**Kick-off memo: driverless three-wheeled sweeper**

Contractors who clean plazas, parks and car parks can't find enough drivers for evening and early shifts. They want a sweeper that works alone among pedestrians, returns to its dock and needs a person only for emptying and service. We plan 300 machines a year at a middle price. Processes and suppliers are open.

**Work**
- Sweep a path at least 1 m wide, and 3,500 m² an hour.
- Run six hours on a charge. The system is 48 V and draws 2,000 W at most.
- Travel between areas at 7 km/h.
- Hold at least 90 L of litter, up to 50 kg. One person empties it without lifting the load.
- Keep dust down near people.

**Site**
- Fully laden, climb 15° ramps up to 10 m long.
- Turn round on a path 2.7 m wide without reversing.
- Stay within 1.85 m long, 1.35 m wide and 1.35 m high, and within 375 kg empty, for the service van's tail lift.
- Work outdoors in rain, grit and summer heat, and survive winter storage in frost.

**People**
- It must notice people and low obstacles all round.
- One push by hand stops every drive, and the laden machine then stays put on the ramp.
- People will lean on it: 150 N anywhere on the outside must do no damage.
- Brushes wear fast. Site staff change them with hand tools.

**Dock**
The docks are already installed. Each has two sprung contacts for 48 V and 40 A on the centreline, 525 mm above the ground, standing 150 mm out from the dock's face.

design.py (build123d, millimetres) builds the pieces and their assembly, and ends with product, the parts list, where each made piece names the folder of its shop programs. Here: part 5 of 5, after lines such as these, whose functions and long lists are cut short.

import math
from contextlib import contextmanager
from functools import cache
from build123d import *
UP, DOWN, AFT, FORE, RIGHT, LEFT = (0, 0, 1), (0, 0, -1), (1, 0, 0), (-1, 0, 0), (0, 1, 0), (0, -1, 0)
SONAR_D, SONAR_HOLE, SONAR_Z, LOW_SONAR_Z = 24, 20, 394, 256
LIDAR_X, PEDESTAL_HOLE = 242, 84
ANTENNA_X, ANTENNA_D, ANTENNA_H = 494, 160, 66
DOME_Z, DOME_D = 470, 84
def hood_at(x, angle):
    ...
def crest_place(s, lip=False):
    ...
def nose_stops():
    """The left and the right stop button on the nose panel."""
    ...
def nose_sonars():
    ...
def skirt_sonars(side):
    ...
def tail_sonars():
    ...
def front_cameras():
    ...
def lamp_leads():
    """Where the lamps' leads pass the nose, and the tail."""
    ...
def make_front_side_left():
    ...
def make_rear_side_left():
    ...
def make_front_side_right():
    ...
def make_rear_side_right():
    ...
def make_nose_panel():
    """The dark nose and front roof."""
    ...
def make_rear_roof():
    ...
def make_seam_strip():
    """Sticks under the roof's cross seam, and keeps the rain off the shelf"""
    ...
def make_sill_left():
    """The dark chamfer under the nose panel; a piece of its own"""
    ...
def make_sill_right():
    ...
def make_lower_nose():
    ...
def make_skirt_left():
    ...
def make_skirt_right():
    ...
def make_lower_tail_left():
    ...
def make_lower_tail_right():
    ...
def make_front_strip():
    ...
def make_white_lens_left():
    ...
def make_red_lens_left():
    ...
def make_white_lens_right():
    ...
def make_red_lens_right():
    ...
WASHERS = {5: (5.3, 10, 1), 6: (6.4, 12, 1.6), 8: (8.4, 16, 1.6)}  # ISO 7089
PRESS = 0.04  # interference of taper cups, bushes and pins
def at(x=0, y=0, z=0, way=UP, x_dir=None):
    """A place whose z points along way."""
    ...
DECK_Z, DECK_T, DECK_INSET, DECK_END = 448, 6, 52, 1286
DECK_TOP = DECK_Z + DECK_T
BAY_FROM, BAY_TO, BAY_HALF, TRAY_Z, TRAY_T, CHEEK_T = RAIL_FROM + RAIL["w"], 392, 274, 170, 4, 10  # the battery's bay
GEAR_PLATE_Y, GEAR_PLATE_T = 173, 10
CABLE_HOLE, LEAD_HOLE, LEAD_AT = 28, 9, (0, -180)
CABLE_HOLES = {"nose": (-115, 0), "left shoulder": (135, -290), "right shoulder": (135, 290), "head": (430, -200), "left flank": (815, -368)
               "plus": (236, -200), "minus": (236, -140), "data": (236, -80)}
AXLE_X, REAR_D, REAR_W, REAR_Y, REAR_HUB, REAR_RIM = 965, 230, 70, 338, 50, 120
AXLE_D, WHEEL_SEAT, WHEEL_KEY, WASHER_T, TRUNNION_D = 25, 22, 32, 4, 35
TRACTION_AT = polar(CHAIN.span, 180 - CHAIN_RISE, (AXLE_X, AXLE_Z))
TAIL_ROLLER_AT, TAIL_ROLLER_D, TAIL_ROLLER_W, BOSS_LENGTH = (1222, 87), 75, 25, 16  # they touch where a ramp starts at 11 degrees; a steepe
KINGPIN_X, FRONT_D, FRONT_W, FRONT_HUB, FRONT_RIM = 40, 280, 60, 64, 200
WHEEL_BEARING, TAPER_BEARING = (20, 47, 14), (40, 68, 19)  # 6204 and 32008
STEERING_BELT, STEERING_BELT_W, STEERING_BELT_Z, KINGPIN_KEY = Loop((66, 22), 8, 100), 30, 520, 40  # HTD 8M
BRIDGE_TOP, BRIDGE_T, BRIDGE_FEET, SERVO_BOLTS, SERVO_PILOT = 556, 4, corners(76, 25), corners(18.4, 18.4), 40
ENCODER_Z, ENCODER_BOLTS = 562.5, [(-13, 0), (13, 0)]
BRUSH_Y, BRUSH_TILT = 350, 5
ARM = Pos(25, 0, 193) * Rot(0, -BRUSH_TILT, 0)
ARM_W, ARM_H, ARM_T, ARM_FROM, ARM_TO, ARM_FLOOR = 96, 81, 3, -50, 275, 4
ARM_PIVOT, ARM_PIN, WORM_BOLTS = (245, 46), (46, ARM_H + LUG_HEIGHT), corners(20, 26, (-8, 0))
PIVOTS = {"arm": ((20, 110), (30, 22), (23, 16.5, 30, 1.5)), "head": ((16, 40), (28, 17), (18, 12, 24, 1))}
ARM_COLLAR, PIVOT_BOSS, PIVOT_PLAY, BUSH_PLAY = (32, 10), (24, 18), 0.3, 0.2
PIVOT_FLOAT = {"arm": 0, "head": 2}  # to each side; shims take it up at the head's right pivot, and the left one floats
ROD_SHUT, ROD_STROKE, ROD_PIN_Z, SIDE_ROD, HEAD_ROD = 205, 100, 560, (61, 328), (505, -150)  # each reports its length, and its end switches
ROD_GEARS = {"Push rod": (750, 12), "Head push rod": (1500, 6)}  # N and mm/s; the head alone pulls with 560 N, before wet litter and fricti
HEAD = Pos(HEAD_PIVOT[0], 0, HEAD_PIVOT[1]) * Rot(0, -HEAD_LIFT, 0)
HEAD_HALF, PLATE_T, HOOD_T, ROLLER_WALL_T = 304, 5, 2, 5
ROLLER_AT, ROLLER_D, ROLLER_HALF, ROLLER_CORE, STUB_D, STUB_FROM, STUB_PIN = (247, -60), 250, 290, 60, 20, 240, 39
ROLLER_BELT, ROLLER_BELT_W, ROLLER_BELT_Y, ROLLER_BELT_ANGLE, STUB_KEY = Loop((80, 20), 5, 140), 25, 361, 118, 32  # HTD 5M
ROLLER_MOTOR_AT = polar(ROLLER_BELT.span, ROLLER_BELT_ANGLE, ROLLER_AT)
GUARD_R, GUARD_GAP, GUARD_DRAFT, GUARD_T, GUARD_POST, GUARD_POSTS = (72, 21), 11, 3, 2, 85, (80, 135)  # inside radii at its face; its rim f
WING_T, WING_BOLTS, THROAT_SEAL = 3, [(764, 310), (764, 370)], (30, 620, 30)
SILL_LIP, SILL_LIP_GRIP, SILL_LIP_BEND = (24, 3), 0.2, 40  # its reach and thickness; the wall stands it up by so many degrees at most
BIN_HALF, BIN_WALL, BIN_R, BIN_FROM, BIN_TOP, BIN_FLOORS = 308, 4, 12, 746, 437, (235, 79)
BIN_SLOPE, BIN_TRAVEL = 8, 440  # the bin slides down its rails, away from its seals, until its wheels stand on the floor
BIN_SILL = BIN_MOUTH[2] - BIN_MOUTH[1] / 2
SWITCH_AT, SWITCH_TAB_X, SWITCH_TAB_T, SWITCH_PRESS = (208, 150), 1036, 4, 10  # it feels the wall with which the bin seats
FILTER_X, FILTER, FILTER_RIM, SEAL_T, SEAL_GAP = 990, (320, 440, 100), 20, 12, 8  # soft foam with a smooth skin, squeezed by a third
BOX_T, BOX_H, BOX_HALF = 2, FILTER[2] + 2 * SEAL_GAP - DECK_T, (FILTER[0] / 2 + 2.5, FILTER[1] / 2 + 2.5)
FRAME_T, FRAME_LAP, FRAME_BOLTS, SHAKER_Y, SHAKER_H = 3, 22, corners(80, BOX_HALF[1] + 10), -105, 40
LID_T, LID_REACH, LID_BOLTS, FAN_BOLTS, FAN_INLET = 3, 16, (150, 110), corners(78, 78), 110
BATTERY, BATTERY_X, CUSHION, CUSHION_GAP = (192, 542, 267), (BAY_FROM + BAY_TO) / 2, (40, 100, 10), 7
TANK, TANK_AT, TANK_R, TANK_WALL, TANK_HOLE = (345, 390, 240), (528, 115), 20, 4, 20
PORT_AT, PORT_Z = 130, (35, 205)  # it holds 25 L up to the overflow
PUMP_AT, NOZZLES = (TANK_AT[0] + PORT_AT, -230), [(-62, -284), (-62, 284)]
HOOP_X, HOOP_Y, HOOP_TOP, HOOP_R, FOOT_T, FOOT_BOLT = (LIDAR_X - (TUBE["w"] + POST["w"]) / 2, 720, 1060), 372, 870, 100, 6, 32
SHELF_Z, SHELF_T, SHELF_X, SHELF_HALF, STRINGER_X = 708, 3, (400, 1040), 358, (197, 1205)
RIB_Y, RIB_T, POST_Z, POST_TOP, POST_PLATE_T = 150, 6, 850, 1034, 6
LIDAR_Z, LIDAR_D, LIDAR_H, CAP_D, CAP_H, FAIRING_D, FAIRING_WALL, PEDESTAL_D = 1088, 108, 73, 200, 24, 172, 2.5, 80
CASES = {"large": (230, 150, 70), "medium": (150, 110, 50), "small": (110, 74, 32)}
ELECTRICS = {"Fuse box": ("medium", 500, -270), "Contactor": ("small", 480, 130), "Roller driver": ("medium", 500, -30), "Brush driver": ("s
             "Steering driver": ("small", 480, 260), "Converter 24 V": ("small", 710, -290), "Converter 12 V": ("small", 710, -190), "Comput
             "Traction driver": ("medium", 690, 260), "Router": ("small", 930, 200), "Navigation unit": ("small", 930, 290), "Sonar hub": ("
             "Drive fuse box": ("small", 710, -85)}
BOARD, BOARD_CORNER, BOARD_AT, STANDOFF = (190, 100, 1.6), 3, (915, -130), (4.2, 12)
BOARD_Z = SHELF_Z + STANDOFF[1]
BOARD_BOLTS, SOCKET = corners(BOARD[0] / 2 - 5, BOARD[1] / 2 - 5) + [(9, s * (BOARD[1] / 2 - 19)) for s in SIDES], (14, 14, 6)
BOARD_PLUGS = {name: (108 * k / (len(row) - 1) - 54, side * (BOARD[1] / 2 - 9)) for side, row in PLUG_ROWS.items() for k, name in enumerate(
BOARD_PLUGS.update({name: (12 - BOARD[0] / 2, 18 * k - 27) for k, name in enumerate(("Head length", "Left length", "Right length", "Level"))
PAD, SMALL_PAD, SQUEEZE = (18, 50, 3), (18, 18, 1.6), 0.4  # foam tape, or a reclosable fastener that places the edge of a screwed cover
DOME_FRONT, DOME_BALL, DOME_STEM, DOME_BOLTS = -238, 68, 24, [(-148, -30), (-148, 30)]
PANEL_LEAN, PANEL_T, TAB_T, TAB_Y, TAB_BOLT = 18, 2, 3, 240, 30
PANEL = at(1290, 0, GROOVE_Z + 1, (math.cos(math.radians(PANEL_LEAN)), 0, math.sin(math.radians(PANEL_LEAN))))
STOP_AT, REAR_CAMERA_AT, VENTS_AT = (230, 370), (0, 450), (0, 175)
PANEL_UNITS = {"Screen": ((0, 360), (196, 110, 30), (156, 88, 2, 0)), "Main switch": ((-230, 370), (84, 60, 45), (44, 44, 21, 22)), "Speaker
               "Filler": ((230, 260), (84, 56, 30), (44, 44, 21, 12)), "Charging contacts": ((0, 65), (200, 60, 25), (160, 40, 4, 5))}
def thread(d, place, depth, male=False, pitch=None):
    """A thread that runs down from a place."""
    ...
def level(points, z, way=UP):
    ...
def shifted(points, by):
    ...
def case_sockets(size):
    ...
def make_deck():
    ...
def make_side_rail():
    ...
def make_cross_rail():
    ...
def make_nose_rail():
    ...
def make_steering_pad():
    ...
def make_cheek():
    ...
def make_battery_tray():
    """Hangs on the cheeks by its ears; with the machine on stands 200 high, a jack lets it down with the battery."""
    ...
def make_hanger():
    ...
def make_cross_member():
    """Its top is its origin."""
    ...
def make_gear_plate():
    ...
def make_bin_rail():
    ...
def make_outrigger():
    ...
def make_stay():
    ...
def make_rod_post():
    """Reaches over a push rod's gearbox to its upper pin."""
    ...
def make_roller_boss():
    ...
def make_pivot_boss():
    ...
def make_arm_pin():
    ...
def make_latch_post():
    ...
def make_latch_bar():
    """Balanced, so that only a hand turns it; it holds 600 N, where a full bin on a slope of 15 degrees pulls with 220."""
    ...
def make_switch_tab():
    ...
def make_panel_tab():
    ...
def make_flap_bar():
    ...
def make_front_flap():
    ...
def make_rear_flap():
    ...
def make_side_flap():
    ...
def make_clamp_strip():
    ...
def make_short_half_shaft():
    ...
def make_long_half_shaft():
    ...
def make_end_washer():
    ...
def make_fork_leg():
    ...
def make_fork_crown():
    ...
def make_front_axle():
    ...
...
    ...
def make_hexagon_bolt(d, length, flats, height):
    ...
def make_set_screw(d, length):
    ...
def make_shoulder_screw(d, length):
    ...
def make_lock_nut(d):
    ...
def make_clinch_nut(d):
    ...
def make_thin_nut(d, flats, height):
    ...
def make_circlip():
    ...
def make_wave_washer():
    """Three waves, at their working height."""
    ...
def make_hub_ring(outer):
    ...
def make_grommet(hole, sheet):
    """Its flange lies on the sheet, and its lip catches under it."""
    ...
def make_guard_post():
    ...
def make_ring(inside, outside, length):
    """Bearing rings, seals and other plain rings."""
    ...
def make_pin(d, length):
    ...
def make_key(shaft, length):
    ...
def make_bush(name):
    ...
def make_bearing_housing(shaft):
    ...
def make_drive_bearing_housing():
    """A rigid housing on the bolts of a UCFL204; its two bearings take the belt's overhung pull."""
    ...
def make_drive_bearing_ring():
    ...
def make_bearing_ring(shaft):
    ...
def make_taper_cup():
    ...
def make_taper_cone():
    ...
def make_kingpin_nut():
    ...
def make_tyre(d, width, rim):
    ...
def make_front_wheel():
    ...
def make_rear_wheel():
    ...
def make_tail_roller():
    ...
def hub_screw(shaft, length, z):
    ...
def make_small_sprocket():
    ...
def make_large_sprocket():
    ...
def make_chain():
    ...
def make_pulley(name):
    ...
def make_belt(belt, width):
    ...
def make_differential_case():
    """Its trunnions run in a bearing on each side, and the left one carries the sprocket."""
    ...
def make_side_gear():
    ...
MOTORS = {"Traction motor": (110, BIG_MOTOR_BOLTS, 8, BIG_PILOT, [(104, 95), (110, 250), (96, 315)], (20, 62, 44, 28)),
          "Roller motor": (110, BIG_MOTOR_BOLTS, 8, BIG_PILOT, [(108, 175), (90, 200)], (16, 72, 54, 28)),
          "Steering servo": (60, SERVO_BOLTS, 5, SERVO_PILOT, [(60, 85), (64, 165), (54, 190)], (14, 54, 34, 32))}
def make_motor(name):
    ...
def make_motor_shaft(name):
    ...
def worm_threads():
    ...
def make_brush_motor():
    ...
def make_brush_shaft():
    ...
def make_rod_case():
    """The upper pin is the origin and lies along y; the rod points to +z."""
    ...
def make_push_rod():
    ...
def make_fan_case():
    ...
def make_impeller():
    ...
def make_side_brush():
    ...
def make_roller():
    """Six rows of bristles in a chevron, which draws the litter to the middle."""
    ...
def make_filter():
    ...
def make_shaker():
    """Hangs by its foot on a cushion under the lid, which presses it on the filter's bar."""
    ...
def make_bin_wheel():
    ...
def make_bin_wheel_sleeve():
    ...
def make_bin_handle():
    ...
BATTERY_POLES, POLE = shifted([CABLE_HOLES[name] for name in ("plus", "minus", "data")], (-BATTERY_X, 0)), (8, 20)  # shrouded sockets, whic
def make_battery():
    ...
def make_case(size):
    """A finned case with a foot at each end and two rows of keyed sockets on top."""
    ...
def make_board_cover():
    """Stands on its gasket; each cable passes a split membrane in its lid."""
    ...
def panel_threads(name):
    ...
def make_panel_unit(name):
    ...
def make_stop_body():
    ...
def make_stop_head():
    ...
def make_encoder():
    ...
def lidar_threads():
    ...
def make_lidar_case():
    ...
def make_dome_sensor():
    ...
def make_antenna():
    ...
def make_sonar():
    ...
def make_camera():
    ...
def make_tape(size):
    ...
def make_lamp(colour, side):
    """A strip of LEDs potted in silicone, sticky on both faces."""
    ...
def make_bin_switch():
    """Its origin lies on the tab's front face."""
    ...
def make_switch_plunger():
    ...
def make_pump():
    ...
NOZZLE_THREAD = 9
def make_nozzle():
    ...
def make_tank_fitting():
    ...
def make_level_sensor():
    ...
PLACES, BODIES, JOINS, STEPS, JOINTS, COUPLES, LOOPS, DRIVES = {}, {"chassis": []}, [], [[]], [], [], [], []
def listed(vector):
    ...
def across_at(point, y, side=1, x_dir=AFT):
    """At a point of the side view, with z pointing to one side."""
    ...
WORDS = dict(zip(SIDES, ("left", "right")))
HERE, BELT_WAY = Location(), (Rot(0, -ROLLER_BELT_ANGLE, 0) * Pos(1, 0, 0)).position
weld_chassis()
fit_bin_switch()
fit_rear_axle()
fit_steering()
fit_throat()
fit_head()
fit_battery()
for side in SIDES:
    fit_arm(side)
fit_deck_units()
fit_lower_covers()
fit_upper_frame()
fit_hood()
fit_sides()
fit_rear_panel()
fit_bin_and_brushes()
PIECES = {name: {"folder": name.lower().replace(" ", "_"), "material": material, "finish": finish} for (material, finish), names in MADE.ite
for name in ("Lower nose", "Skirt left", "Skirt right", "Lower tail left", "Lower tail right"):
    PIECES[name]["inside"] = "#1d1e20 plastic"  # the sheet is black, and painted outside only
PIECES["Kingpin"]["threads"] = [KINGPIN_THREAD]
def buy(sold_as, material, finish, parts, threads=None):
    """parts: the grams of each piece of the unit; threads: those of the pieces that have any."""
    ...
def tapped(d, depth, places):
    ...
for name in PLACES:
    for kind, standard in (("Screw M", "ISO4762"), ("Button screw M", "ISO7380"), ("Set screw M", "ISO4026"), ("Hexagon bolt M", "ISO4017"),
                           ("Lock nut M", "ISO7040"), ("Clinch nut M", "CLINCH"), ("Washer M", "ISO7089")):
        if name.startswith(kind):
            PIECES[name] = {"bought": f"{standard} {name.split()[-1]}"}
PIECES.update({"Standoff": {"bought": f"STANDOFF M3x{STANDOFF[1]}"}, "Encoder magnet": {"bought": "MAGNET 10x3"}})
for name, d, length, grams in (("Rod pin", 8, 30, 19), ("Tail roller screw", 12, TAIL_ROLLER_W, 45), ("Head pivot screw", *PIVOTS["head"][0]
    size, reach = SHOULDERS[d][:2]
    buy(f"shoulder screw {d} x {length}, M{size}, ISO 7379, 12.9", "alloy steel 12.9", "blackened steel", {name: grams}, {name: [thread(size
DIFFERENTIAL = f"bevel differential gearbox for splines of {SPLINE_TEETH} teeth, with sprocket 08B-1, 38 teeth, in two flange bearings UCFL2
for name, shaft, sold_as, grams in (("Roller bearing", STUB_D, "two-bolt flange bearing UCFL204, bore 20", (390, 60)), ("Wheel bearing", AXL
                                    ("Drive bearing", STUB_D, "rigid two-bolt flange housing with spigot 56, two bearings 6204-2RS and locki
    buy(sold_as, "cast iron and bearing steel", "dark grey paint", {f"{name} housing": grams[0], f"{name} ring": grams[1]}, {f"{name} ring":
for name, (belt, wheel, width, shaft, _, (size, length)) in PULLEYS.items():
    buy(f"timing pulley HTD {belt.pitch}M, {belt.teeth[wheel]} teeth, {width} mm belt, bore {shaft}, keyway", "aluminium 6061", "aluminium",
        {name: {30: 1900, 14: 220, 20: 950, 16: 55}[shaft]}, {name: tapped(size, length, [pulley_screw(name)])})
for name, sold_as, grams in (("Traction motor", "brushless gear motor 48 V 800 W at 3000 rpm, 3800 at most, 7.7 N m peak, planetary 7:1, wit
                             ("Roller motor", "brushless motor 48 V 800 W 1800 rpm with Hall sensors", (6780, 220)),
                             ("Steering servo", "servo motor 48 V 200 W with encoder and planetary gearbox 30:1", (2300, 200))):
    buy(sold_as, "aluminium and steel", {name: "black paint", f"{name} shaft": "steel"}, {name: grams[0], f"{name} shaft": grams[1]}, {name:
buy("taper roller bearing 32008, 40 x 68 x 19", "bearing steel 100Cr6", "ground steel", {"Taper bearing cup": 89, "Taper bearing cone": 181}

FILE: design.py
buy("sealed ball bearing 6204-2RS, 20 x 47 x 14", "bearing steel 100Cr6", "ground steel", {"Hub bearing outer": 78, "Hub bearing inner": 28})
for name, hole, sheet in (("Deck", CABLE_HOLE, DECK_T), ("Arm", CABLE_HOLE, ARM_T), ("Lid", LEAD_HOLE, LID_T)):
    buy(f"open grommet for a hole of {hole} in {sheet} mm sheet", "rubber EPDM", "black rubber", {f"{name} grommet": hole / 20})
buy("shaft seal 48 x 68 x 7", "rubber NBR", "black rubber", {"Shaft seal": 18})
buy("bearing lock nut KM8, M40x1.5, self-locking", "steel", "blackened steel", {"Kingpin nut": 85}, {"Kingpin nut": [thread(40, Pos(0, 0, 9), 9, pitch=1.5)]})
for name, ((pin, _), _, (seat, length, flange, _)) in PIVOTS.items():
    buy(f"flanged plain bush {pin} x {seat} x {length}, flange {flange}, plastic", "filled pa6 with solid lubricant", "dark grey plastic", {f"{name.title()} bush": round(seat * length / 150, 1)})
buy("coiled spring pin 6 x 60, ISO 8750, as fitted", "stainless spring steel", "bright steel", {"Hub pin": 9})
buy("coiled spring pin 8 x 50, ISO 8750, as fitted", "stainless spring steel", "bright steel", {"Roller pin": 14})
buy("parallel key DIN6885 A 6 x 6 x 32, steel C45", "steel C45", "bright steel", {"Key 6x32": 9})
buy("parallel key DIN6885 A 8 x 7 x 40, steel C45", "steel C45", "bright steel", {"Key 8x40": 17})
buy(f"hexagon spacer M5 x {GUARD_POST} with stud, steel", "steel", "zinc steel", {"Guard post": 36}, {"Guard post": [thread(5, HERE, 8, male=True), thread(5, Pos(0, 0, GUARD_POST), 12)]})
buy("solid wheel 280 x 60 for two 6204 bearings, 300 kg", "cast iron with rubber tread", {"Front wheel": "black paint", "Front tyre": "black rubber"}, {"Front wheel": 3600, "Front tyre": 2100})
buy("solid drive wheel 230 x 70, bore 22 with keyway, 300 kg", "cast iron with rubber tread", {"Rear wheel": "black paint", "Rear tyre": "#6c7076 rubber"}, {"Rear wheel": 2400, "Rear tyre": 2450})
buy("solid wheel 75 x 25, bore 12, plain bearing, 100 kg", "pa6", "#6c7076 plastic", {"Tail roller": 115})
buy("sprocket 08B-1, 13 teeth, bore 20, keyway 6", "steel C45", "blackened steel", {"Small sprocket": 190}, {"Small sprocket": tapped(6, 10, [hub_screw(20, 10, -15)])})
buy(DIFFERENTIAL, "steel", "blackened steel", {"Differential case": 4300, "Side gear": 450, "Large sprocket": 1250})
buy("shaft circlip DIN 471 25 x 1.2, groove 23.9 x 1.3", "spring steel", "blackened steel", {"Circlip": 2})
buy("support washer DIN 988 S 16 x 24 x 2, or shims of that height as the welded width asks", "steel", "bright steel", {"Pivot shim": 4})
buy("wave spring washer 16.5 x 24 x 0.4, three waves, 1.9 high when free, 110 N at 1.5", "stainless spring steel", "bright steel", {"Wave washer": 0.8})
buy("solid wheel 63 x 20 with flanged steel sleeve for M8, 60 kg", "pa6 and steel", {"Bin wheel": "#6c7076 plastic", "Bin wheel sleeve": "zinc steel"}, {"Bin wheel": 65, "Bin wheel sleeve": 14})
buy("bow handle 300, with two bushes M8, 1000 N", "PA6-GF30", "black plastic", {"Bin handle": 170}, {"Bin handle": tapped(8, 18, [foot * Rot(180, 0, 0) for foot in handle_feet()])})
buy("self-adhesive foam strip 30 x 30, soft, with a smooth skin, cut to length", "foam", "dark grey foam", {"Throat seal": 25})
buy("cover 208 x 118 x 50 with gasket and split membrane cable entries, IP65", "PC", "grey plastic", {"Board cover": 210})
buy("water level sensor 3.3 V, 0 to 0.5 m, in a push-in grommet 20", "rubber EPDM", "black rubber", {"Level sensor": 30})
buy("roller chain 08B-1, simplex, 50 pitches", "steel", "blackened steel", {"Chain": 445})
buy("timing belt HTD 800-8M-30", "neoprene rubber, glass-fibre cords", "black rubber", {"Steering belt": 135})
buy("timing belt HTD 700-5M-25", "neoprene rubber, glass-fibre cords", "black rubber", {"Roller belt": 65})
buy("brushless worm gear motor 48 V 90 W, 30:1, sealed, shaft 20 with cross hole", "aluminium and steel", {"Brush motor": "black paint", "Brush motor shaft": "blackened steel"},
    {"Brush motor": 2500, "Brush motor shaft": 350}, {"Brush motor": tapped(6, 12, worm_threads())})
for name, (force, speed) in ROD_GEARS.items():
    buy(f"electric linear actuator 24 V, {force} N, {speed} mm/s, stroke {ROD_STROKE}, self-locking, with potentiometer 10 kohm and two settable end switches", "aluminium and steel",
        {f"{name} case": "aluminium", name: "chrome"}, {f"{name} case": 680, name: 190})
buy("brushless fan motor 48 V 120 W with CAN driver, radial impeller and housing, 6 m3/min", "PA6-GF30", "black plastic", {"Fan case": 1500, "Impeller": 300})
buy("side brush 520 with disc 296, steel sleeves in its bolt holes, polypropylene bristles", "PP", "#141414 plastic", {"Side brush": 1600})
buy("roller brush 250 x 580, chevron, slotted end caps, polypropylene bristles", "PP", "#141414 plastic", {"Roller": 3600})
buy("pleated panel filter 440 x 320, 2.2 m2, with shaker bar", "polyester in a plastic frame", "white plastic", {"Filter": 2400})
buy("vibration motor 24 V 20 W, sealed", "aluminium and steel", "aluminium", {"Shaker": 380})
buy("LiFePO4 battery 48 V 100 Ah, sealed, with protection board and charge gauge on CAN, thermistors, 100 A fuse and shrouded sockets", "steel case", "#24365c paint", {"Battery": 38000})
buy("diaphragm pump 24 V 10 W, 0.4 L/min at 3 bar, twin outlet", "PP and steel", "black plastic", {"Pump": 600})
buy("spray nozzle M6, 0.2 L/min, with anti-drip valve and hose barb", "brass", "brass", {"Nozzle": 16}, {"Nozzle": [thread(6, HERE, NOZZLE_THREAD, male=True)]})
buy("push-in tank grommet 20 with hose barb", "rubber EPDM", "black rubber", {"Tank fitting": 8})
buy("absolute magnetic on-axis encoder 12 V, CAN, 14 bit", "aluminium", "aluminium", {"Steering encoder": 45}, {"Steering encoder": tapped(3, 8, level(ENCODER_BOLTS, 0))})
buy("16-line lidar 12 V 9 W, Ethernet", "aluminium and glass", {"Lidar": "#2a2b2d paint", "Lidar window": "#08080a plastic"}, {"Lidar": 800, "Lidar window": 70}, {"Lidar": tapped(5, 12, lidar_threads())})
buy("hemispherical blind-spot lidar 12 V 6 W, Ethernet", "PC and aluminium", "#08080a plastic", {"Dome sensor": 240})
buy("GNSS and 4G antenna, 160 x 66, with stud M12x1 and nut", "ASA", {"Antenna": "#d8dadc plastic", "Antenna nut": "zinc steel"}, {"Antenna": 330, "Antenna nut": 8},
    {"Antenna": [thread(12, Pos(0, 0, -4.5), 17.5, male=True, pitch=1)], "Antenna nut": [thread(12, Pos(0, 0, 4), 4, pitch=1)]})
buy("plunger limit switch M12x1, 24 V 1 A, stroke 13, sealed, with two nuts", "stainless steel", "steel", {"Bin switch": 30, "Switch plunger": 5, "Switch nut": 4},
    {"Bin switch": [thread(12, Pos(0, 0, 12), 22, male=True, pitch=1)], "Switch nut": [thread(12, Pos(0, 0, 4), 4, pitch=1)]})
buy("self-adhesive foam washer 40 x 20 x 3, closed cells", "foam", "black foam", {"Antenna gasket": 0.5})
buy("self-adhesive sealing tape 36 x 3, closed cells", "foam", "black foam", {"Pedestal seal": 4})
buy("butyl flashing tape 24 x 2", "butyl rubber", "black rubber", {"Seam strip": 45})
buy("self-adhesive foam pad 100 x 40 x 10, firm", "foam", "black foam", {"Cushion": 8})
buy("reclosable mushroom fastener 50 x 18 on acrylic foam tape, a pair, 150 N", "foam", "black foam", {"Reclosable pad": 2})
buy("ultrasonic sensor 12 V, RS-485, in a push-in silicone collar", "silicone", "#55585c plastic", {"Sonar": 14})
buy("camera 12 V 2 W, Ethernet, behind sealed glass, in a push-in silicone collar", "silicone", "black plastic", {"Camera": 30})
buy("acrylic foam tape pad 50 x 18 x 3", "foam", "grey foam", {"Tape pad": 2})
buy("acrylic foam tape pad 18 x 18 x 1.6", "foam", "black foam", {"Small tape pad": 0.4})
for colour in ("white", "red"):
    for word in WORDS.values():
        buy(f"LED strip 24 V 4 W, {colour}, potted, self-adhesive, {word} lead", "silicone", f"{colour} plastic", {f"{colour.title()} lamp {word}": 8})
buy("mushroom stop switch 22 mm, latching, 2 NC, 24 V 6 A", "pa6", {"Stop button body": "yellow plastic", "Stop button head": "red plastic", "Stop button nut": "grey plastic"},
    {"Stop button body": 42, "Stop button head": 14, "Stop button nut": 4},
    {"Stop button body": [thread(22, HERE, 13, male=True, pitch=1.5)], "Stop button nut": [thread(22, Pos(0, 0, 6), 6, pitch=1.5)]})
for name, sold_as, grams in (("Fuse box", "fuse box 58 V with 80 A main fuse, branch fuses and minus bar", 520), ("Contactor", "contactor 48 V 100 A, coil 24 V, with precharge", 450),
                             ("Drive fuse box", "fuse box 58 V with fuses of 60, 40, 15, 15 and 5 A", 260),
                             ("Traction driver", "brushless servo driver 48 V 80 A peak, CAN, with brake output", 900), ("Roller driver", "brushless driver 48 V 45 A peak, CAN", 850),
                             ("Brush driver", "brushless driver 48 V, two channels of 6 A, CAN", 300), ("Steering driver", "servo driver 48 V 18 A peak, CAN", 300),
                             ("Converter 24 V", "dc converter 48 V to 24 V 10 A", 420), ("Converter 12 V", "dc converter 48 V to 12 V 15 A", 420),
                             ("Computer", "fanless navigation computer 12 V 60 W", 2600), ("Router", "Ethernet switch and 4G router 12 V 8 W", 320),
                             ("Navigation unit", "inertial unit with RTK satellite receiver 12 V 3 W", 280), ("Sonar hub", "ultrasonic interface 12 V, 16 sensors, CAN", 200)):
    buy(f"{sold_as}, sealed case", "aluminium", "#2a2b2d paint" if "driver" in name else "aluminium", {name: grams})
for name, sold_as, finish, grams in (("Screen", "touch screen 7 inch 12 V 5 W", "#08080a plastic", 420), ("Main switch", "battery main switch 48 V 100 A", "red plastic", 180),
                                     ("Speaker", "speaker 8 ohm 10 W, sealed", "black plastic", 240), ("Filler", "hose coupling with strainer, flow regulator 4 L/min, check valve and hose barb", "blue plastic", 70),
                                     ("Charging contacts", "charging contact block, two poles, 48 V 40 A, with relay, coil 24 V 4 W", "copper", 450)):
    buy(sold_as, "PA6", finish, {name: grams}, {name: tapped(4, 10, panel_threads(name))})


# ---------------------------------------------------------------- wiring
# 48 V: battery, 100 Ah, with its own fuse -> 80 A fuse -> main switch -> branch fuses. The charging contacts feed the fuse box through a 50 A fuse, and are dead until the board closes their relay at the dock.
# 48 V drive rail, 100 A contactor -> drive fuse box: traction driver (60 A fuse, 80 A peak: motor, brake, encoder), roller driver (40 A fuse, 45 A peak: motor, Hall sensors),
#   steering driver (15 A fuse, 18 A peak: servo, encoder), brush driver (15 A fuse, 2 x 6 A: both brush motors), fan (5 A fuse, 2.5 A, driver inside).
# 24 V, 10 A converter -> controller board: three bridges of 1.9 A for the push rods; low-side switches for contactor coil, charging relay, pump, shaker and lamps, all off while it resets;
#   inputs for the bin switch, the three rods' potentiometers and the water level. The pump runs in pulses, and stops when the tank is empty; the speaker calls when it is full.
#   The three stop buttons are in series. One contact of each lies in the contactor's coil, and also shuts off rods, pump and shaker; the other lies in the traction driver's enable, whose brake then closes.
# 12 V, 15 A converter: computer (screen, speaker), router (lidar, dome sensor and four cameras, powered over Ethernet), navigation unit (antenna), sonar hub (two chains of seven).
# CAN: battery -> computer -> controller board -> sonar hub -> roller, brush, steering and traction drivers -> fan; the steering encoder hangs on the steering driver.
# The cables are tied to hoops, posts and rails every 150, with a service loop and a plug at each side cover; they are drawn singly and without their ties
CABLES, LOOM_Z, FRONT_DROP_X, REAR_DROP_X, LANE_Z = [], 828, 330, 1100, 620
FREE_SOCKETS = {name: iter(shifted(case_sockets(size), centre)) for name, (size, *centre) in ELECTRICS.items()}


def cable(d, *stops, finish="black rubber"):
    """Runs straight from stop to stop and bends at each. A stop is a point on the chassis, or a body and a point."""
    bodies, points = zip(*((stop[0], Vector(stop[1])) if isinstance(stop[0] if isinstance(stop, tuple) else 0, str) else ("chassis", Vector(stop)) for stop in stops))
    ways = [(b - a).normalized() for a, b in zip(points, points[1:])]
    through = [[bodies[0], listed(points[0]), listed(ways[0])]]
    for body, point, before, after in zip(bodies[1:], points[1:], ways, ways[1:]):
        reach = max(3.4 * d * math.tan(math.radians(before.get_angle(after)) / 2), d)
        through += [[body, listed(point - before * reach), listed(before)], [body, listed(point + after * reach), listed(after)]]
    CABLES.append({"d": d, "finish": finish, "through": through + [[bodies[-1], listed(points[-1]), listed(ways[-1])]]})


def loom():
    """The cables lie over the shelf in layers."""
    return LOOM_Z + 5 * (len(CABLES) % 5)


def plug(name):
    """Out of a case's next free socket, or a plug of the board, and up to the loom."""
    if name in ELECTRICS:
        spot, z = next(FREE_SOCKETS[name]), SHELF_Z + SHELF_T + CASES[ELECTRICS[name][0]][2] + SOCKET[2]
    else:
        spot, z = shifted([BOARD_PLUGS[name]], BOARD_AT)[0], BOARD_Z + BOARD[2]
    return [(*spot, z), (*spot, loom())]


def lead(place, length, body=None):
    """Into a unit, at a place whose z points out of it."""
    points = [(place * Pos(0, 0, length)).position, place.position]
    return [(body, point) for point in points] if body else points


def drop(x, y, z):
    return [(x, y, loom()), (x, y, z)]


def through_deck(hole, under, dx=0, dy=0):
    """Down to a hole in the deck: from the front of the shelf, or straight from the loom."""
    x, y = CABLE_HOLES[hole][0] + dx, CABLE_HOLES[hole][1] + dy
    if "flank" in hole:
        return [(x, 0.7 * y, loom()), *drop(x, y, under)]
    return [*drop(FRONT_DROP_X + dx, y, LANE_Z + dy), (x, y, LANE_Z + dy), (x, y, under)]


def behind(plane, depth, length, dx=0):
    """Into the back of a unit that sits in the skin."""
    return lead(plane.location * at(dx, 0, -depth, DOWN), length)


def to_panel(name, length, dx=0):
    (u, v), (*_, depth), _ = PANEL_UNITS[name]
    return behind(Plane(PANEL * Pos(u, v)), PANEL_T + depth, length, dx)


def wire_supply():
    plus, minus, data = (at(BATTERY_X + x, y, TRAY_Z + TRAY_T + BATTERY[2] + POLE[1]) for x, y in BATTERY_POLES)
    for d, source, pole, finish in ((8, "Fuse box", plus, "red rubber"), (8, "Fuse box", minus, "black rubber"), (4, "Computer", data, "violet rubber")):
        cable(d, *plug(source), *drop(FRONT_DROP_X, pole.position.Y, LANE_Z), *lead(pole, LANE_Z - pole.position.Z), finish=finish)
    for dx in (-14, 14):
        cable(8, *plug("Fuse box"), *to_panel("Main switch", 50, dx), finish="red rubber")
    for d, source, dx in ((10, "Fuse box", 70), (4, "Charge", 50)):
        cable(d, *plug(source), *drop(REAR_DROP_X, 110 + dx, 690), (1196, 110 + dx, 595), (1196, 110 + dx, 530), *to_panel("Charging contacts", 40, dx))
    for d, source, loads in ((12, "Fuse box", ["Contactor"]), (7, "Fuse box", ["Converter 24 V", "Converter 12 V"]), (12, "Contactor", ["Drive fuse box"]),
                             (10, "Drive fuse box", ["Traction driver", "Roller driver"]), (7, "Drive fuse box", ["Brush driver", "Steering driver"]),
                             (6, "Converter 24 V", ["24 V"]), (6, "Converter 12 V", ["Computer", "Router", "Navigation unit", "Sonar hub"]),
                             (4, "Coil", ["Contactor"]), (5, "Computer", ["Router", "Navigation unit", "CAN in"])):
        for load in loads:
            cable(d, *plug(source), *plug(load)[::-1])
    bus = ["CAN out", "Sonar hub", "Roller driver", "Brush driver", "Steering driver", "Traction driver"]
    for first, second in zip(bus, bus[1:]):
        cable(4, *plug(first), *plug(second)[::-1], finish="violet rubber")
    for name, du in (("Stop", -4), ("Traction driver", 4)):
        cable(4, *plug(name), *lead(PANEL * at(STOP_AT[0] + du, STOP_AT[1], -47, DOWN), 40))
    flank = through_deck("right flank", SWITCH_AT[1] + 18, 5, -7)
    cable(4, *plug("Bin"), *flank, (flank[-1][0], SWITCH_AT[0] + 15, flank[-1][2]), *lead(at(SWITCH_TAB_X - 26, *SWITCH_AT, FORE), 60))
    cable(4, *plug("Level"), (770, -240, loom()), *drop(770, -HOOP_Y, LANE_Z), (770, TANK_AT[1] - PORT_AT, LANE_Z), *lead(Pos(*TANK_AT, DECK_TOP) * tank_ports()[-1] * Pos(0, 0, 22), 45))


def wire_drives():
    traction, roller = (MOTORS[name][4][-1][1] for name in ("Traction motor", "Roller motor"))
    for d, dx in ((11, -4), (6, 7)):
        end = across_at((TRACTION_AT[0] + 2 * dx - 14, TRACTION_AT[1]), GEAR_PLATE_T / 2 - GEAR_PLATE_Y + traction)
        cable(d, *plug("Traction driver"), *through_deck("right flank", 300, dx, 3 * (dx < 0)), *lead(end, CABLE_HOLES["right flank"][1] - end.position.Y))
    end = HEAD * across_at(ROLLER_MOTOR_AT, HEAD_HALF - roller, -1)
    cable(10, *plug("Roller driver"), *through_deck("head", 385), (450, -60, 400), *lead(end, 70, "head"))
    cable(9, *plug("Steering driver"), *lead(at(KINGPIN_X, STEERING_BELT.span, BRIDGE_TOP + MOTORS["Steering servo"][4][-1][1]), 60))
    cable(4, *plug("Steering driver"), *drop(FRONT_DROP_X, 60, LANE_Z), *lead(at(KINGPIN_X, 0, ENCODER_Z), LANE_Z - ENCODER_Z))
    for s, word in WORDS.items():
        frame, arm = Pos(0, s * BRUSH_Y, 0) * ARM, f"{word} arm"
        cable(7, *plug("Brush driver"), *through_deck(f"{word} shoulder", 350, 4), (arm, (frame * Pos(ARM_PIVOT[0] - 40, 0, ARM_H + 45)).position), *lead(frame * at(175, 0, 42, AFT), 30, arm))
    for case, name in zip(PLACES["Head push rod case"] + PLACES["Push rod case"], ("head", "left", "right")):
        for d, hook, dy in ((5, "rod", -4), (4, "length", 4)):
            end = case * at(44, dy, 14, DOWN)
            cable(d, *plug(f"{name.title()} {hook}"), *drop(FRONT_DROP_X - 12, 0.9 * end.position.Y, LANE_Z), *lead(end, 100, f"{name} lift case"))
    lid = Pos(FILTER_X, 0, DECK_TOP + BOX_H + LID_T)
    for d, source, y in ((6, "Drive fuse box", -10), (4, "Traction driver", 10)):
        cable(d, *plug(source), *drop(REAR_DROP_X, y, lid.position.Z + 83), (lid * Pos(math.sqrt(35 ** 2 - y * y), y, 83)).position)
    cable(5, *plug("Shaker"), *drop(REAR_DROP_X, LEAD_AT[1], 650), (FILTER_X, LEAD_AT[1], 650), *lead(at(FILTER_X, SHAKER_Y - 36, DECK_TOP + BOX_H - CUSHION_GAP - 21, LEFT), SHAKER_Y - 36 - LEAD_AT[1]))
    cable(4, *plug("Pump"), (PUMP_AT[0], -240, loom()), *drop(PUMP_AT[0], -HOOP_Y, LANE_Z), *lead(at(PUMP_AT[0], PUMP_AT[1] - 60, DECK_TOP + PORT_Z[0] + 25.5), 100))


def wire_sensors():
    cable(7, *plug("Router"), (LIDAR_X + 90, 0, POST_Z - 35), (LIDAR_X, 0, POST_Z - 35), (LIDAR_X, 0, LIDAR_Z))
    for unit, dy in (("Navigation unit", 2), ("Router", -2)):
        cable(3, *plug(unit), *lead(crest_place(hood_at(ANTENNA_X, 0)).location * at(dy, 0, -21, DOWN), 200))
    cable(5, *plug("Router"), *drop(FRONT_DROP_X, 30, LANE_Z), (-110, 30, LANE_Z), *lead(at(DOME_FRONT + 30, 0, DOME_Z + 6, AFT), 85))
    for camera, dy in zip(front_cameras(), (-7, 0, 7)):
        cable(5, *plug("Router"), *through_deck("nose", 360, 0, dy), *[(-150, 20 * dy, 360)] * (dy != 0), *behind(camera, 34, 25))
    cable(5, *plug("Router"), (HOOP_X[2] + 10, 0, LOOM_Z), *lead(PANEL * at(*REAR_CAMERA_AT, -34, DOWN), 40))
    cable(6, *plug("Computer"), *to_panel("Screen", 50))
    cable(4, *plug("Computer"), *drop(REAR_DROP_X, PANEL_UNITS["Speaker"][0][0], 660), *to_panel("Speaker", 30))
    for k, (s, word) in enumerate(WORDS.items()):
        low_inner, low_outer = nose_sonars()[2 * k:2 * k + 2]
        row = [tail_sonars()[k], *skirt_sonars(s)[::-1], nose_sonars()[4 + k], low_outer, low_inner]
        cable(4, *plug("Sonar hub"), *through_deck(f"{word} flank", 420, 0, -5.5 * s), (1290, s * 372, 420), *behind(row[0], 24, 40, 3))
        for first, second in zip(row, row[1:]):
            round_arm = [(0, s * 400, SONAR_Z + 16), (-70, s * 330, SONAR_Z + 16)] if second is low_outer else []
            cable(4, *behind(first, 24, 25, -3)[::-1], *round_arm, *behind(second, 24, 25, 3))
        white, red = (leads[k] for leads in lamp_leads())
        cable(4, *plug(f"White {word}"), *through_deck(f"{word} shoulder", 372, -7), (-20, s * 280, 372), *behind(white, 0, 35))
        cable(4, *plug(f"Red {word}"), *through_deck(f"{word} flank", 410, 5, 8 * s), *behind(red, 0, 45))


def lay_hoses():
    inlet, outlet, overflow, _ = (Pos(*TANK_AT, DECK_TOP) * port * Pos(0, 0, 22) for port in tank_ports())
    suction, pressure = (at(PUMP_AT[0], PUMP_AT[1] + y, DECK_TOP + PORT_Z[0], way) for y, way in ((75, RIGHT), (-75, LEFT)))
    cable(14, *to_panel("Filler", 60)[::-1], *lead(inlet, 120), finish="clear")
    cable(14, outlet.position, suction.position, finish="clear")
    x, y = shifted([CABLE_HOLES["left flank"]], (-6, -2))[0]
    cable(12, *lead(overflow, 90)[::-1], (x, y, overflow.position.Z), (x, y, 150), finish="clear")
    left, right = (at(x, y, DECK_TOP + 24) for x, y in NOZZLES)
    cable(8, *lead(pressure * Pos(-7, 0), 40)[::-1], (560, -345, 560), (150, -260, 560), *lead(left, 80), finish="clear")
    cable(8, *lead(pressure * Pos(7, 0), 60)[::-1], (560, -365, 580), (-30, -200, 580), (-60, 150, 580), *lead(right, 100), finish="clear")


def wire_stops():
    """Four cores lead both circuits on from the tail's button to the right one on the nose, and from there to the left one."""
    left, right = nose_stops()
    tail = Plane(PANEL * Pos(STOP_AT[0], STOP_AT[1] - 5))
    cable(4, *behind(tail, 47, 40)[::-1], (1000, 230, loom()), (100, 150, loom()), *behind(right, 47, 40, 4))
    cable(4, *behind(right, 47, 40, -4)[::-1], *behind(left, 47, 40))


wire_supply()
wire_drives()
wire_sensors()
lay_hoses()
wire_stops()


def copies(piece, name):
    return [place * piece for place in PLACES[name]]


if __name__ == "__main__":
    assembly = Compound(children=[
        *copies(make_deck(), "Deck"),  # Deck
        *copies(make_side_rail(), "Side rail"),  # Side rail
        *copies(make_cross_rail(), "Cross rail"),  # Cross rail
        *copies(make_nose_rail(), "Nose rail"),  # Nose rail
        *copies(make_stay(), "Stay"),  # Stay
        *copies(make_steering_pad(), "Steering pad"),  # Steering pad
        *copies(make_rod_post(), "Rod post"),  # Rod post
        *copies(make_panel_tab(), "Panel tab"),  # Panel tab
        *copies(make_clinch_nut(6), "Clinch nut M6"),  # Clinch nut M6
        *copies(make_tank_stop(), "Tank stop"),  # Tank stop
        *copies(make_switch_tab(), "Switch tab"),  # Switch tab
        *copies(make_cheek(), "Cheek"),  # Cheek
        *copies(make_pivot_boss(), "Pivot boss"),  # Pivot boss
        *copies(make_arm_pin(), "Arm pin"),  # Arm pin
        *copies(make_hanger(), "Hanger"),  # Hanger
        *copies(make_cross_member(), "Cross member"),  # Cross member
        *copies(make_gear_plate(), "Gear plate"),  # Gear plate
        *copies(make_latch_post(), "Latch post"),  # Latch post
        *copies(make_bin_rail(), "Bin rail"),  # Bin rail
        *copies(make_roller_boss(), "Roller boss"),  # Roller boss
        *copies(make_outrigger(), "Outrigger"),  # Outrigger
        *copies(make_long_filter_wall(), "Long filter wall"),  # Long filter wall
        *copies(make_clinch_nut(5), "Clinch nut M5"),  # Clinch nut M5
        *copies(make_short_filter_wall(), "Short filter wall"),  # Short filter wall
        *copies(make_grommet(CABLE_HOLE, DECK_T), "Deck grommet"),  # Deck grommet
        *copies(make_bin_switch(), "Bin switch"),  # Bin switch
        *copies(make_switch_plunger(), "Switch plunger"),  # Switch plunger
        *copies(make_thin_nut(12, 17, 4), "Switch nut"),  # Switch nut
        *copies(make_hexagon_bolt(14, 45, 21, 8.8), "Hexagon bolt M14x45"),  # Hexagon bolt M14x45
        *copies(make_bearing_housing(AXLE_D), "Wheel bearing housing"),  # Wheel bearing housing
        *copies(make_bearing_ring(AXLE_D), "Wheel bearing ring"),  # Wheel bearing ring
        *copies(make_lock_nut(14), "Lock nut M14"),  # Lock nut M14
        *copies(make_motor("Traction motor"), "Traction motor"),  # Traction motor
        *copies(make_motor_shaft("Traction motor"), "Traction motor shaft"),  # Traction motor shaft
        *copies(make_ring(*WASHERS[8]), "Washer M8"),  # Washer M8
        *copies(make_screw(8, 25), "Screw M8x25"),  # Screw M8x25
        *copies(make_small_sprocket(), "Small sprocket"),  # Small sprocket
        *copies(make_set_screw(6, 10), "Set screw M6x10"),  # Set screw M6x10
        *copies(make_differential_case(), "Differential case"),  # Differential case
        *copies(make_large_sprocket(), "Large sprocket"),  # Large sprocket
        *copies(make_side_gear(), "Side gear"),  # Side gear
        *copies(make_bearing_housing(TRUNNION_D), "Trunnion bearing housing"),  # Trunnion bearing housing
        *copies(make_bearing_ring(TRUNNION_D), "Trunnion bearing ring"),  # Trunnion bearing ring
        *copies(make_set_screw(6, 6), "Set screw M6x6"),  # Set screw M6x6
        *copies(make_chain(), "Chain"),  # Chain
        *copies(make_short_half_shaft(), "Short half shaft"),  # Short half shaft
        *copies(make_circlip(), "Circlip"),  # Circlip

        *copies(make_key(WHEEL_SEAT, WHEEL_KEY), "Key 6x32"),  # Key 6x32
        *copies(make_rear_wheel(), "Rear wheel"),  # Rear wheel
        *copies(make_tyre(REAR_D, REAR_W, REAR_RIM), "Rear tyre"),  # Rear tyre
        *copies(make_end_washer(), "End washer"),  # End washer
        *copies(make_screw(8, 20), "Screw M8x20"),  # Screw M8x20
        *copies(make_tail_roller(), "Tail roller"),  # Tail roller
        *copies(make_shoulder_screw(12, TAIL_ROLLER_W), "Tail roller screw"),  # Tail roller screw
        *copies(make_long_half_shaft(), "Long half shaft"),  # Long half shaft
        *copies(make_steering_housing(), "Steering housing"),  # Steering housing
        *copies(make_taper_cup(), "Taper bearing cup"),  # Taper bearing cup
        *copies(make_taper_cone(), "Taper bearing cone"),  # Taper bearing cone
        *copies(make_ring(48, TAPER_BEARING[1], 7), "Shaft seal"),  # Shaft seal
        *copies(make_fork_crown(), "Fork crown"),  # Fork crown
        *copies(make_fork_leg(), "Fork leg"),  # Fork leg
        *copies(make_kingpin(), "Kingpin"),  # Kingpin
        *copies(make_front_wheel(), "Front wheel"),  # Front wheel
        *copies(make_tyre(FRONT_D, FRONT_W, FRONT_RIM), "Front tyre"),  # Front tyre
        *copies(make_front_axle(), "Front axle"),  # Front axle
        *copies(make_hub_ring(True), "Hub bearing outer"),  # Hub bearing outer
        *copies(make_hub_ring(False), "Hub bearing inner"),  # Hub bearing inner
        *copies(make_axle_spacer(), "Axle spacer"),  # Axle spacer
        *copies(make_screw(12, 25), "Screw M12x25"),  # Screw M12x25
        *copies(make_kingpin_nut(), "Kingpin nut"),  # Kingpin nut
        *copies(make_key(30, KINGPIN_KEY), "Key 8x40"),  # Key 8x40
        *copies(make_pulley("Kingpin pulley"), "Kingpin pulley"),  # Kingpin pulley
        *copies(make_set_screw(6, 12), "Set screw M6x12"),  # Set screw M6x12
        *copies(make_pin(10, 3), "Encoder magnet"),  # Encoder magnet
        *copies(make_servo_bridge(), "Servo bridge"),  # Servo bridge
        *copies(make_motor("Steering servo"), "Steering servo"),  # Steering servo
        *copies(make_motor_shaft("Steering servo"), "Steering servo shaft"),  # Steering servo shaft
        *copies(make_screw(5, 12), "Screw M5x12"),  # Screw M5x12
        *copies(make_pulley("Servo pulley"), "Servo pulley"),  # Servo pulley
        *copies(make_set_screw(5, 10), "Set screw M5x10"),  # Set screw M5x10
        *copies(make_belt(STEERING_BELT, STEERING_BELT_W), "Steering belt"),  # Steering belt
        *copies(make_ring(*WASHERS[6]), "Washer M6"),  # Washer M6
        *copies(make_screw(6, 12), "Screw M6x12"),  # Screw M6x12
        *copies(make_belt_hood(), "Belt hood"),  # Belt hood
        *copies(make_encoder(), "Steering encoder"),  # Steering encoder
        *copies(make_screw(3, 8), "Screw M3x8"),  # Screw M3x8
        *copies(make_screw(5, 8), "Screw M5x8"),  # Screw M5x8
        *copies(make_roller_hood(), "Roller hood"),  # Roller hood
        *copies(make_lug(), "Lug"),  # Lug
        *copies(make_arch_plate(), "Arch plate"),  # Arch plate
        *copies(make_head_plate(), "Head plate"),  # Head plate
        *copies(make_roller_wall(), "Roller wall"),  # Roller wall
        *copies(make_flap_bar(), "Flap bar"),  # Flap bar
        *copies(make_head_pivot(), "Head pivot"),  # Head pivot
        *copies(make_bush("head"), "Head bush"),  # Head bush
        *copies(make_button_screw(10, 30), "Button screw M10x30"),  # Button screw M10x30
        *copies(make_bearing_housing(STUB_D), "Roller bearing housing"),  # Roller bearing housing
        *copies(make_bearing_ring(STUB_D), "Roller bearing ring"),  # Roller bearing ring
        *copies(make_drive_bearing_housing(), "Drive bearing housing"),  # Drive bearing housing
        *copies(make_drive_bearing_ring(), "Drive bearing ring"),  # Drive bearing ring
        *copies(make_lock_nut(10), "Lock nut M10"),  # Lock nut M10
        *copies(make_drive_stub(), "Drive stub"),  # Drive stub
        *copies(make_pin(8 + PRESS, 50), "Roller pin"),  # Roller pin
        *copies(make_side_flap(), "Side flap"),  # Side flap
        *copies(make_clamp_strip(), "Clamp strip"),  # Clamp strip
        *copies(make_button_screw(5, 10), "Button screw M5x10"),  # Button screw M5x10
        *copies(make_pulley("Roller pulley"), "Roller pulley"),  # Roller pulley
        *copies(make_motor("Roller motor"), "Roller motor"),  # Roller motor
        *copies(make_motor_shaft("Roller motor"), "Roller motor shaft"),  # Roller motor shaft
        *copies(make_pulley("Motor pulley"), "Motor pulley"),  # Motor pulley
        *copies(make_set_screw(5, 6), "Set screw M5x6"),  # Set screw M5x6
        *copies(make_belt(ROLLER_BELT, ROLLER_BELT_W), "Roller belt"),  # Roller belt
        *copies(make_guard_post(), "Guard post"),  # Guard post
        *copies(make_belt_guard(), "Belt guard"),  # Belt guard
        *copies(make_front_flap(), "Front flap"),  # Front flap
        *copies(make_rear_flap(), "Rear flap"),  # Rear flap
        *copies(make_ring(PIVOTS["head"][0][0] + 0.1, PIVOT_BOSS[0], PIVOT_FLOAT["head"]), "Pivot shim"),  # Pivot shim
        *copies(make_shoulder_screw(*PIVOTS["head"][0]), "Head pivot screw"),  # Head pivot screw
        *copies(make_rod_case(), "Head push rod case"),  # Head push rod case
        *copies(make_push_rod(), "Head push rod"),  # Head push rod
        *copies(make_rod_case(), "Push rod case"),  # Push rod case
        *copies(make_push_rod(), "Push rod"),  # Push rod
        *copies(make_shoulder_screw(8, 30), "Rod pin"),  # Rod pin
        *copies(make_lock_nut(6), "Lock nut M6"),  # Lock nut M6
        *copies(make_roller(), "Roller"),  # Roller
        *copies(make_idler_plate(), "Idler plate"),  # Idler plate
        *copies(make_idler_stub(), "Idler stub"),  # Idler stub
        *copies(make_screw(5, 10), "Screw M5x10"),  # Screw M5x10
        *copies(make_tape(THROAT_SEAL), "Throat seal"),  # Throat seal
        *copies(make_visor(), "Visor"),  # Visor
        *copies(make_visor_rod(), "Visor rod"),  # Visor rod
        *copies(make_wing(), "Wing"),  # Wing
        *copies(make_ring(*WASHERS[5]), "Washer M5"),  # Washer M5
        *copies(make_button_screw(5, 12), "Button screw M5x12"),  # Button screw M5x12
        *copies(make_tape(CUSHION), "Cushion"),  # Cushion
        *copies(make_battery_tray(), "Battery tray"),  # Battery tray
        *copies(make_battery(), "Battery"),  # Battery
        *copies(make_screw(8, 12), "Screw M8x12"),  # Screw M8x12
        *copies(make_brush_arm(), "Brush arm"),  # Brush arm
        *copies(make_arm_end(), "Arm end"),  # Arm end
        *copies(make_arm_pivot(), "Arm pivot"),  # Arm pivot
        *copies(make_bush("arm"), "Arm bush"),  # Arm bush
        *copies(make_grommet(CABLE_HOLE, ARM_T), "Arm grommet"),  # Arm grommet
        *copies(make_brush_motor(), "Brush motor"),  # Brush motor
        *copies(make_brush_shaft(), "Brush motor shaft"),  # Brush motor shaft
        *copies(make_arm_floor(), "Arm floor"),  # Arm floor
        *copies(make_button_screw(6, 12), "Button screw M6x12"),  # Button screw M6x12
        *copies(make_brush_hub(), "Brush hub"),  # Brush hub
        *copies(make_pin(6 + PRESS, 60), "Hub pin"),  # Hub pin
        *copies(make_dust_seal(), "Dust seal"),  # Dust seal
        *copies(make_filter(), "Filter"),  # Filter
        *copies(make_shaker(), "Shaker"),  # Shaker
        *copies(make_filter_lid(), "Filter lid"),  # Filter lid
        *copies(make_grommet(LEAD_HOLE, LID_T), "Lid grommet"),  # Lid grommet
        *copies(make_fan_case(), "Fan case"),  # Fan case
        *copies(make_impeller(), "Impeller"),  # Impeller
        *copies(make_air_duct(), "Air duct"),  # Air duct
        *copies(make_filter_frame(), "Filter frame"),  # Filter frame
        *copies(make_button_screw(5, 8), "Button screw M5x8"),  # Button screw M5x8
        *copies(make_water_tank(), "Water tank"),  # Water tank
        *copies(make_tank_fitting(), "Tank fitting"),  # Tank fitting
        *copies(make_level_sensor(), "Level sensor"),  # Level sensor
        *copies(make_tank_strap(), "Tank strap"),  # Tank strap
        *copies(make_pump(), "Pump"),  # Pump
        *copies(make_nozzle(), "Nozzle"),  # Nozzle
        *copies(make_lower_nose(), "Lower nose"),  # Lower nose
        *copies(make_tape(PAD), "Tape pad"),  # Tape pad
        *copies(make_cover_bracket(), "Cover bracket"),  # Cover bracket
        *copies(make_sonar(), "Sonar"),  # Sonar
        *copies(make_camera(), "Camera"),  # Camera
        *copies(make_tape(SMALL_PAD), "Small tape pad"),  # Small tape pad
        *copies(make_front_strip(), "Front strip"),  # Front strip
        *copies(make_lamp("white", -1), "White lamp left"),  # White lamp left
        *copies(make_white_lens_left(), "White lens left"),  # White lens left
        *copies(make_lamp("white", 1), "White lamp right"),  # White lamp right
        *copies(make_white_lens_right(), "White lens right"),  # White lens right
        *copies(make_button_screw(6, 8), "Button screw M6x8"),  # Button screw M6x8
        *copies(make_lower_tail_left(), "Lower tail left"),  # Lower tail left
        *copies(make_lower_tail_right(), "Lower tail right"),  # Lower tail right
        *copies(make_lamp("red", -1), "Red lamp left"),  # Red lamp left
        *copies(make_red_lens_left(), "Red lens left"),  # Red lens left
        *copies(make_lamp("red", 1), "Red lamp right"),  # Red lamp right
        *copies(make_red_lens_right(), "Red lens right"),  # Red lens right
        *copies(make_stringer(), "Stringer"),  # Stringer
        *copies(make_hoop(), "Hoop"),  # Hoop
        *copies(make_hoop_foot(), "Hoop foot"),  # Hoop foot
        *copies(make_tube_boss(), "Tube boss"),  # Tube boss
        *copies(make_roof_rib(), "Roof rib"),  # Roof rib
        *copies(make_lidar_post(), "Lidar post"),  # Lidar post
        *copies(make_post_plate(), "Post plate"),  # Post plate
        *copies(make_shelf(), "Shelf"),  # Shelf
        *copies(make_clinch_nut(4), "Clinch nut M4"),  # Clinch nut M4
        *copies(make_ring(3, *STANDOFF), "Standoff"),  # Standoff
        *copies(make_case("medium"), "Fuse box"),  # Fuse box
        *copies(make_case("small"), "Contactor"),  # Contactor
        *copies(make_case("medium"), "Roller driver"),  # Roller driver
        *copies(make_case("small"), "Brush driver"),  # Brush driver
        *copies(make_case("small"), "Steering driver"),  # Steering driver
        *copies(make_case("small"), "Converter 24 V"),  # Converter 24 V
        *copies(make_case("small"), "Converter 12 V"),  # Converter 12 V
        *copies(make_case("large"), "Computer"),  # Computer
        *copies(make_case("medium"), "Traction driver"),  # Traction driver
        *copies(make_case("small"), "Router"),  # Router
        *copies(make_case("small"), "Navigation unit"),  # Navigation unit
        *copies(make_case("small"), "Sonar hub"),  # Sonar hub
        *copies(make_case("small"), "Drive fuse box"),  # Drive fuse box
        *copies(make_screw(4, 8), "Screw M4x8"),  # Screw M4x8
        *copies(make_controller_board(), "Controller board"),  # Controller board
        *copies(make_board_cover(), "Board cover"),  # Board cover
        *copies(make_dome_housing(), "Dome housing"),  # Dome housing
        *copies(make_screw(5, 16), "Screw M5x16"),  # Screw M5x16
        *copies(make_dome_sensor(), "Dome sensor"),  # Dome sensor
        *copies(make_sill_left(), "Sill left"),  # Sill left
        *copies(make_sill_right(), "Sill right"),  # Sill right
        *copies(make_nose_panel(), "Nose panel"),  # Nose panel
        *copies(make_cleat(), "Cleat"),  # Cleat
        *copies(make_nose_bracket(), "Nose bracket"),  # Nose bracket
        *copies(make_seam_strip(), "Seam strip"),  # Seam strip
        *copies(make_ring(20, 40, 3), "Antenna gasket"),  # Antenna gasket
        *copies(make_antenna(), "Antenna"),  # Antenna
        *copies(make_thin_nut(12, 22, 4), "Antenna nut"),  # Antenna nut
        *copies(make_button_screw(6, 10), "Button screw M6x10"),  # Button screw M6x10
        *copies(make_lidar_pedestal(), "Lidar pedestal"),  # Lidar pedestal
        *copies(make_ring(PEDESTAL_D + 0.04, PEDESTAL_D + 6, 36), "Pedestal seal"),  # Pedestal seal
        *copies(make_lidar_fairing(), "Lidar fairing"),  # Lidar fairing
        *copies(make_lidar_case(), "Lidar"),  # Lidar
        *copies(make_ring(LIDAR_D - 8, LIDAR_D - 2, LIDAR_H - 32), "Lidar window"),  # Lidar window
        *copies(make_screw(5, 60), "Screw M5x60"),  # Screw M5x60
        *copies(make_lidar_cap(), "Lidar cap"),  # Lidar cap
        *copies(make_screw(5, 25), "Screw M5x25"),  # Screw M5x25
        *copies(make_rear_roof(), "Rear roof"),  # Rear roof
        *copies(make_rear_panel(), "Rear panel"),  # Rear panel
        *copies(make_panel_unit("Screen"), "Screen"),  # Screen
        *copies(make_button_screw(4, 8), "Button screw M4x8"),  # Button screw M4x8
        *copies(make_panel_unit("Main switch"), "Main switch"),  # Main switch
        *copies(make_panel_unit("Speaker"), "Speaker"),  # Speaker
        *copies(make_panel_unit("Filler"), "Filler"),  # Filler
        *copies(make_panel_unit("Charging contacts"), "Charging contacts"),  # Charging contacts
        *copies(make_stop_body(), "Stop button body"),  # Stop button body
        *copies(make_stop_head(), "Stop button head"),  # Stop button head
        *copies(make_ring(22, 29, 6), "Stop button nut"),  # Stop button nut
        *copies(make_tape(PAD), "Reclosable pad"),  # Reclosable pad
        *copies(make_skirt_left(), "Skirt left"),  # Skirt left
        *copies(make_front_side_left(), "Front side left"),  # Front side left
        *copies(make_rear_side_left(), "Rear side left"),  # Rear side left
        *copies(make_finger_flap(), "Finger flap"),  # Finger flap
        *copies(make_skirt_right(), "Skirt right"),  # Skirt right
        *copies(make_front_side_right(), "Front side right"),  # Front side right
        *copies(make_rear_side_right(), "Rear side right"),  # Rear side right
        *copies(make_bin(), "Bin"),  # Bin
        *copies(make_sill_lip(), "Sill lip"),  # Sill lip
        *copies(make_bin_handle(), "Bin handle"),  # Bin handle
        *copies(make_carriage_plate(), "Carriage plate"),  # Carriage plate
        *copies(make_bin_wheel(), "Bin wheel"),  # Bin wheel
        *copies(make_bin_wheel_sleeve(), "Bin wheel sleeve"),  # Bin wheel sleeve
        *copies(make_screw(8, 30), "Screw M8x30"),  # Screw M8x30
        *copies(make_wave_washer(), "Wave washer"),  # Wave washer
        *copies(make_latch_bar(), "Latch bar"),  # Latch bar
        *copies(make_button_screw(8, 16), "Button screw M8x16"),  # Button screw M8x16
        *copies(make_side_brush(), "Side brush"),  # Side brush
        *copies(make_screw(6, 25), "Screw M6x25"),  # Screw M6x25
    ])

    product = {
        "name": "Driverless three-wheeled sweeper", "yearly": 300,
        "pieces": PIECES, "bodies": BODIES, "joins": JOINS, "joints": JOINTS, "loops": LOOPS, "couples": COUPLES, "drives": DRIVES, "order": STEPS[0],
        "followers": [{"joint": "bin switch", "between": ["Switch plunger-1", "Bin-1"], "toward": 1}, {"joint": "visor", "between": ["Visor-1", "Roller hood-1"], "toward": 1},
                      {"joint": "sill lip", "between": ["sill lip", "Roller wall-1"], "toward": -1}],
        "limbs": [{"name": "sill lip", "of": "Sill lip-1", "box": [[BIN_FROM - SILL_LIP[0] - 1, -HEAD_HALF, BIN_SILL + 2.5], [BIN_FROM - 2.5, HEAD_HALF, BIN_SILL + 30]],
                   "at": [BIN_FROM - 2.5, 0, BIN_SILL + 4], "axis": RIGHT, "range": [0, SILL_LIP_BEND]}],
        "rolls": {"along": FORE, "wheels": [["front wheel", "Front tyre-1"], ["left wheel", "Rear tyre-1"], ["right wheel", "Rear tyre-2"]], "driven_by": "left wheel"},
        "tools": [{"on": "Bin-1", "at": [1080, 0, 280], "payload_kg": 50}],
        "carries": [{"on": ["Bin-1"], "newtons": 500}, {"on": ["Water tank-1"], "newtons": 250}],
        "cables": CABLES,
        "spec": {"size": [1630, 1200, 1220], "grams": 320000, "volts": 48, "watts": 2000, "run_hours": 6,
                 "flows": [{"of": "water", "bar": 0.05, "bore": 8, **{mouth: listed((Pos(*TANK_AT, DECK_TOP) * port * Pos(0, 0, 18)).position) for mouth, port in zip(("in", "out"), tank_ports())}}]},
        "show": [{"move": {"left lift": -42, "right lift": -42}, "seconds": 0.8},
                 {"move": {"left lift": 0, "right lift": 0, "head lift": 44.5}, "seconds": 1},
                 {"move": {"rear axle": 360, "left brush": 540, "right brush": 540, "roller": 1440, "fan": 2880}, "seconds": 2, "steady": True},
                 {"move": {"steering": 90, "left brush": 810, "right brush": 810, "roller": 2160}, "seconds": 1, "steady": True},
                 {"move": {"steering": 0, "head lift": 0}, "seconds": 1},
                 {"move": {"latch": 90}, "seconds": 0.4}, {"move": {"bin": BIN_TRAVEL}, "seconds": 1}],
    }
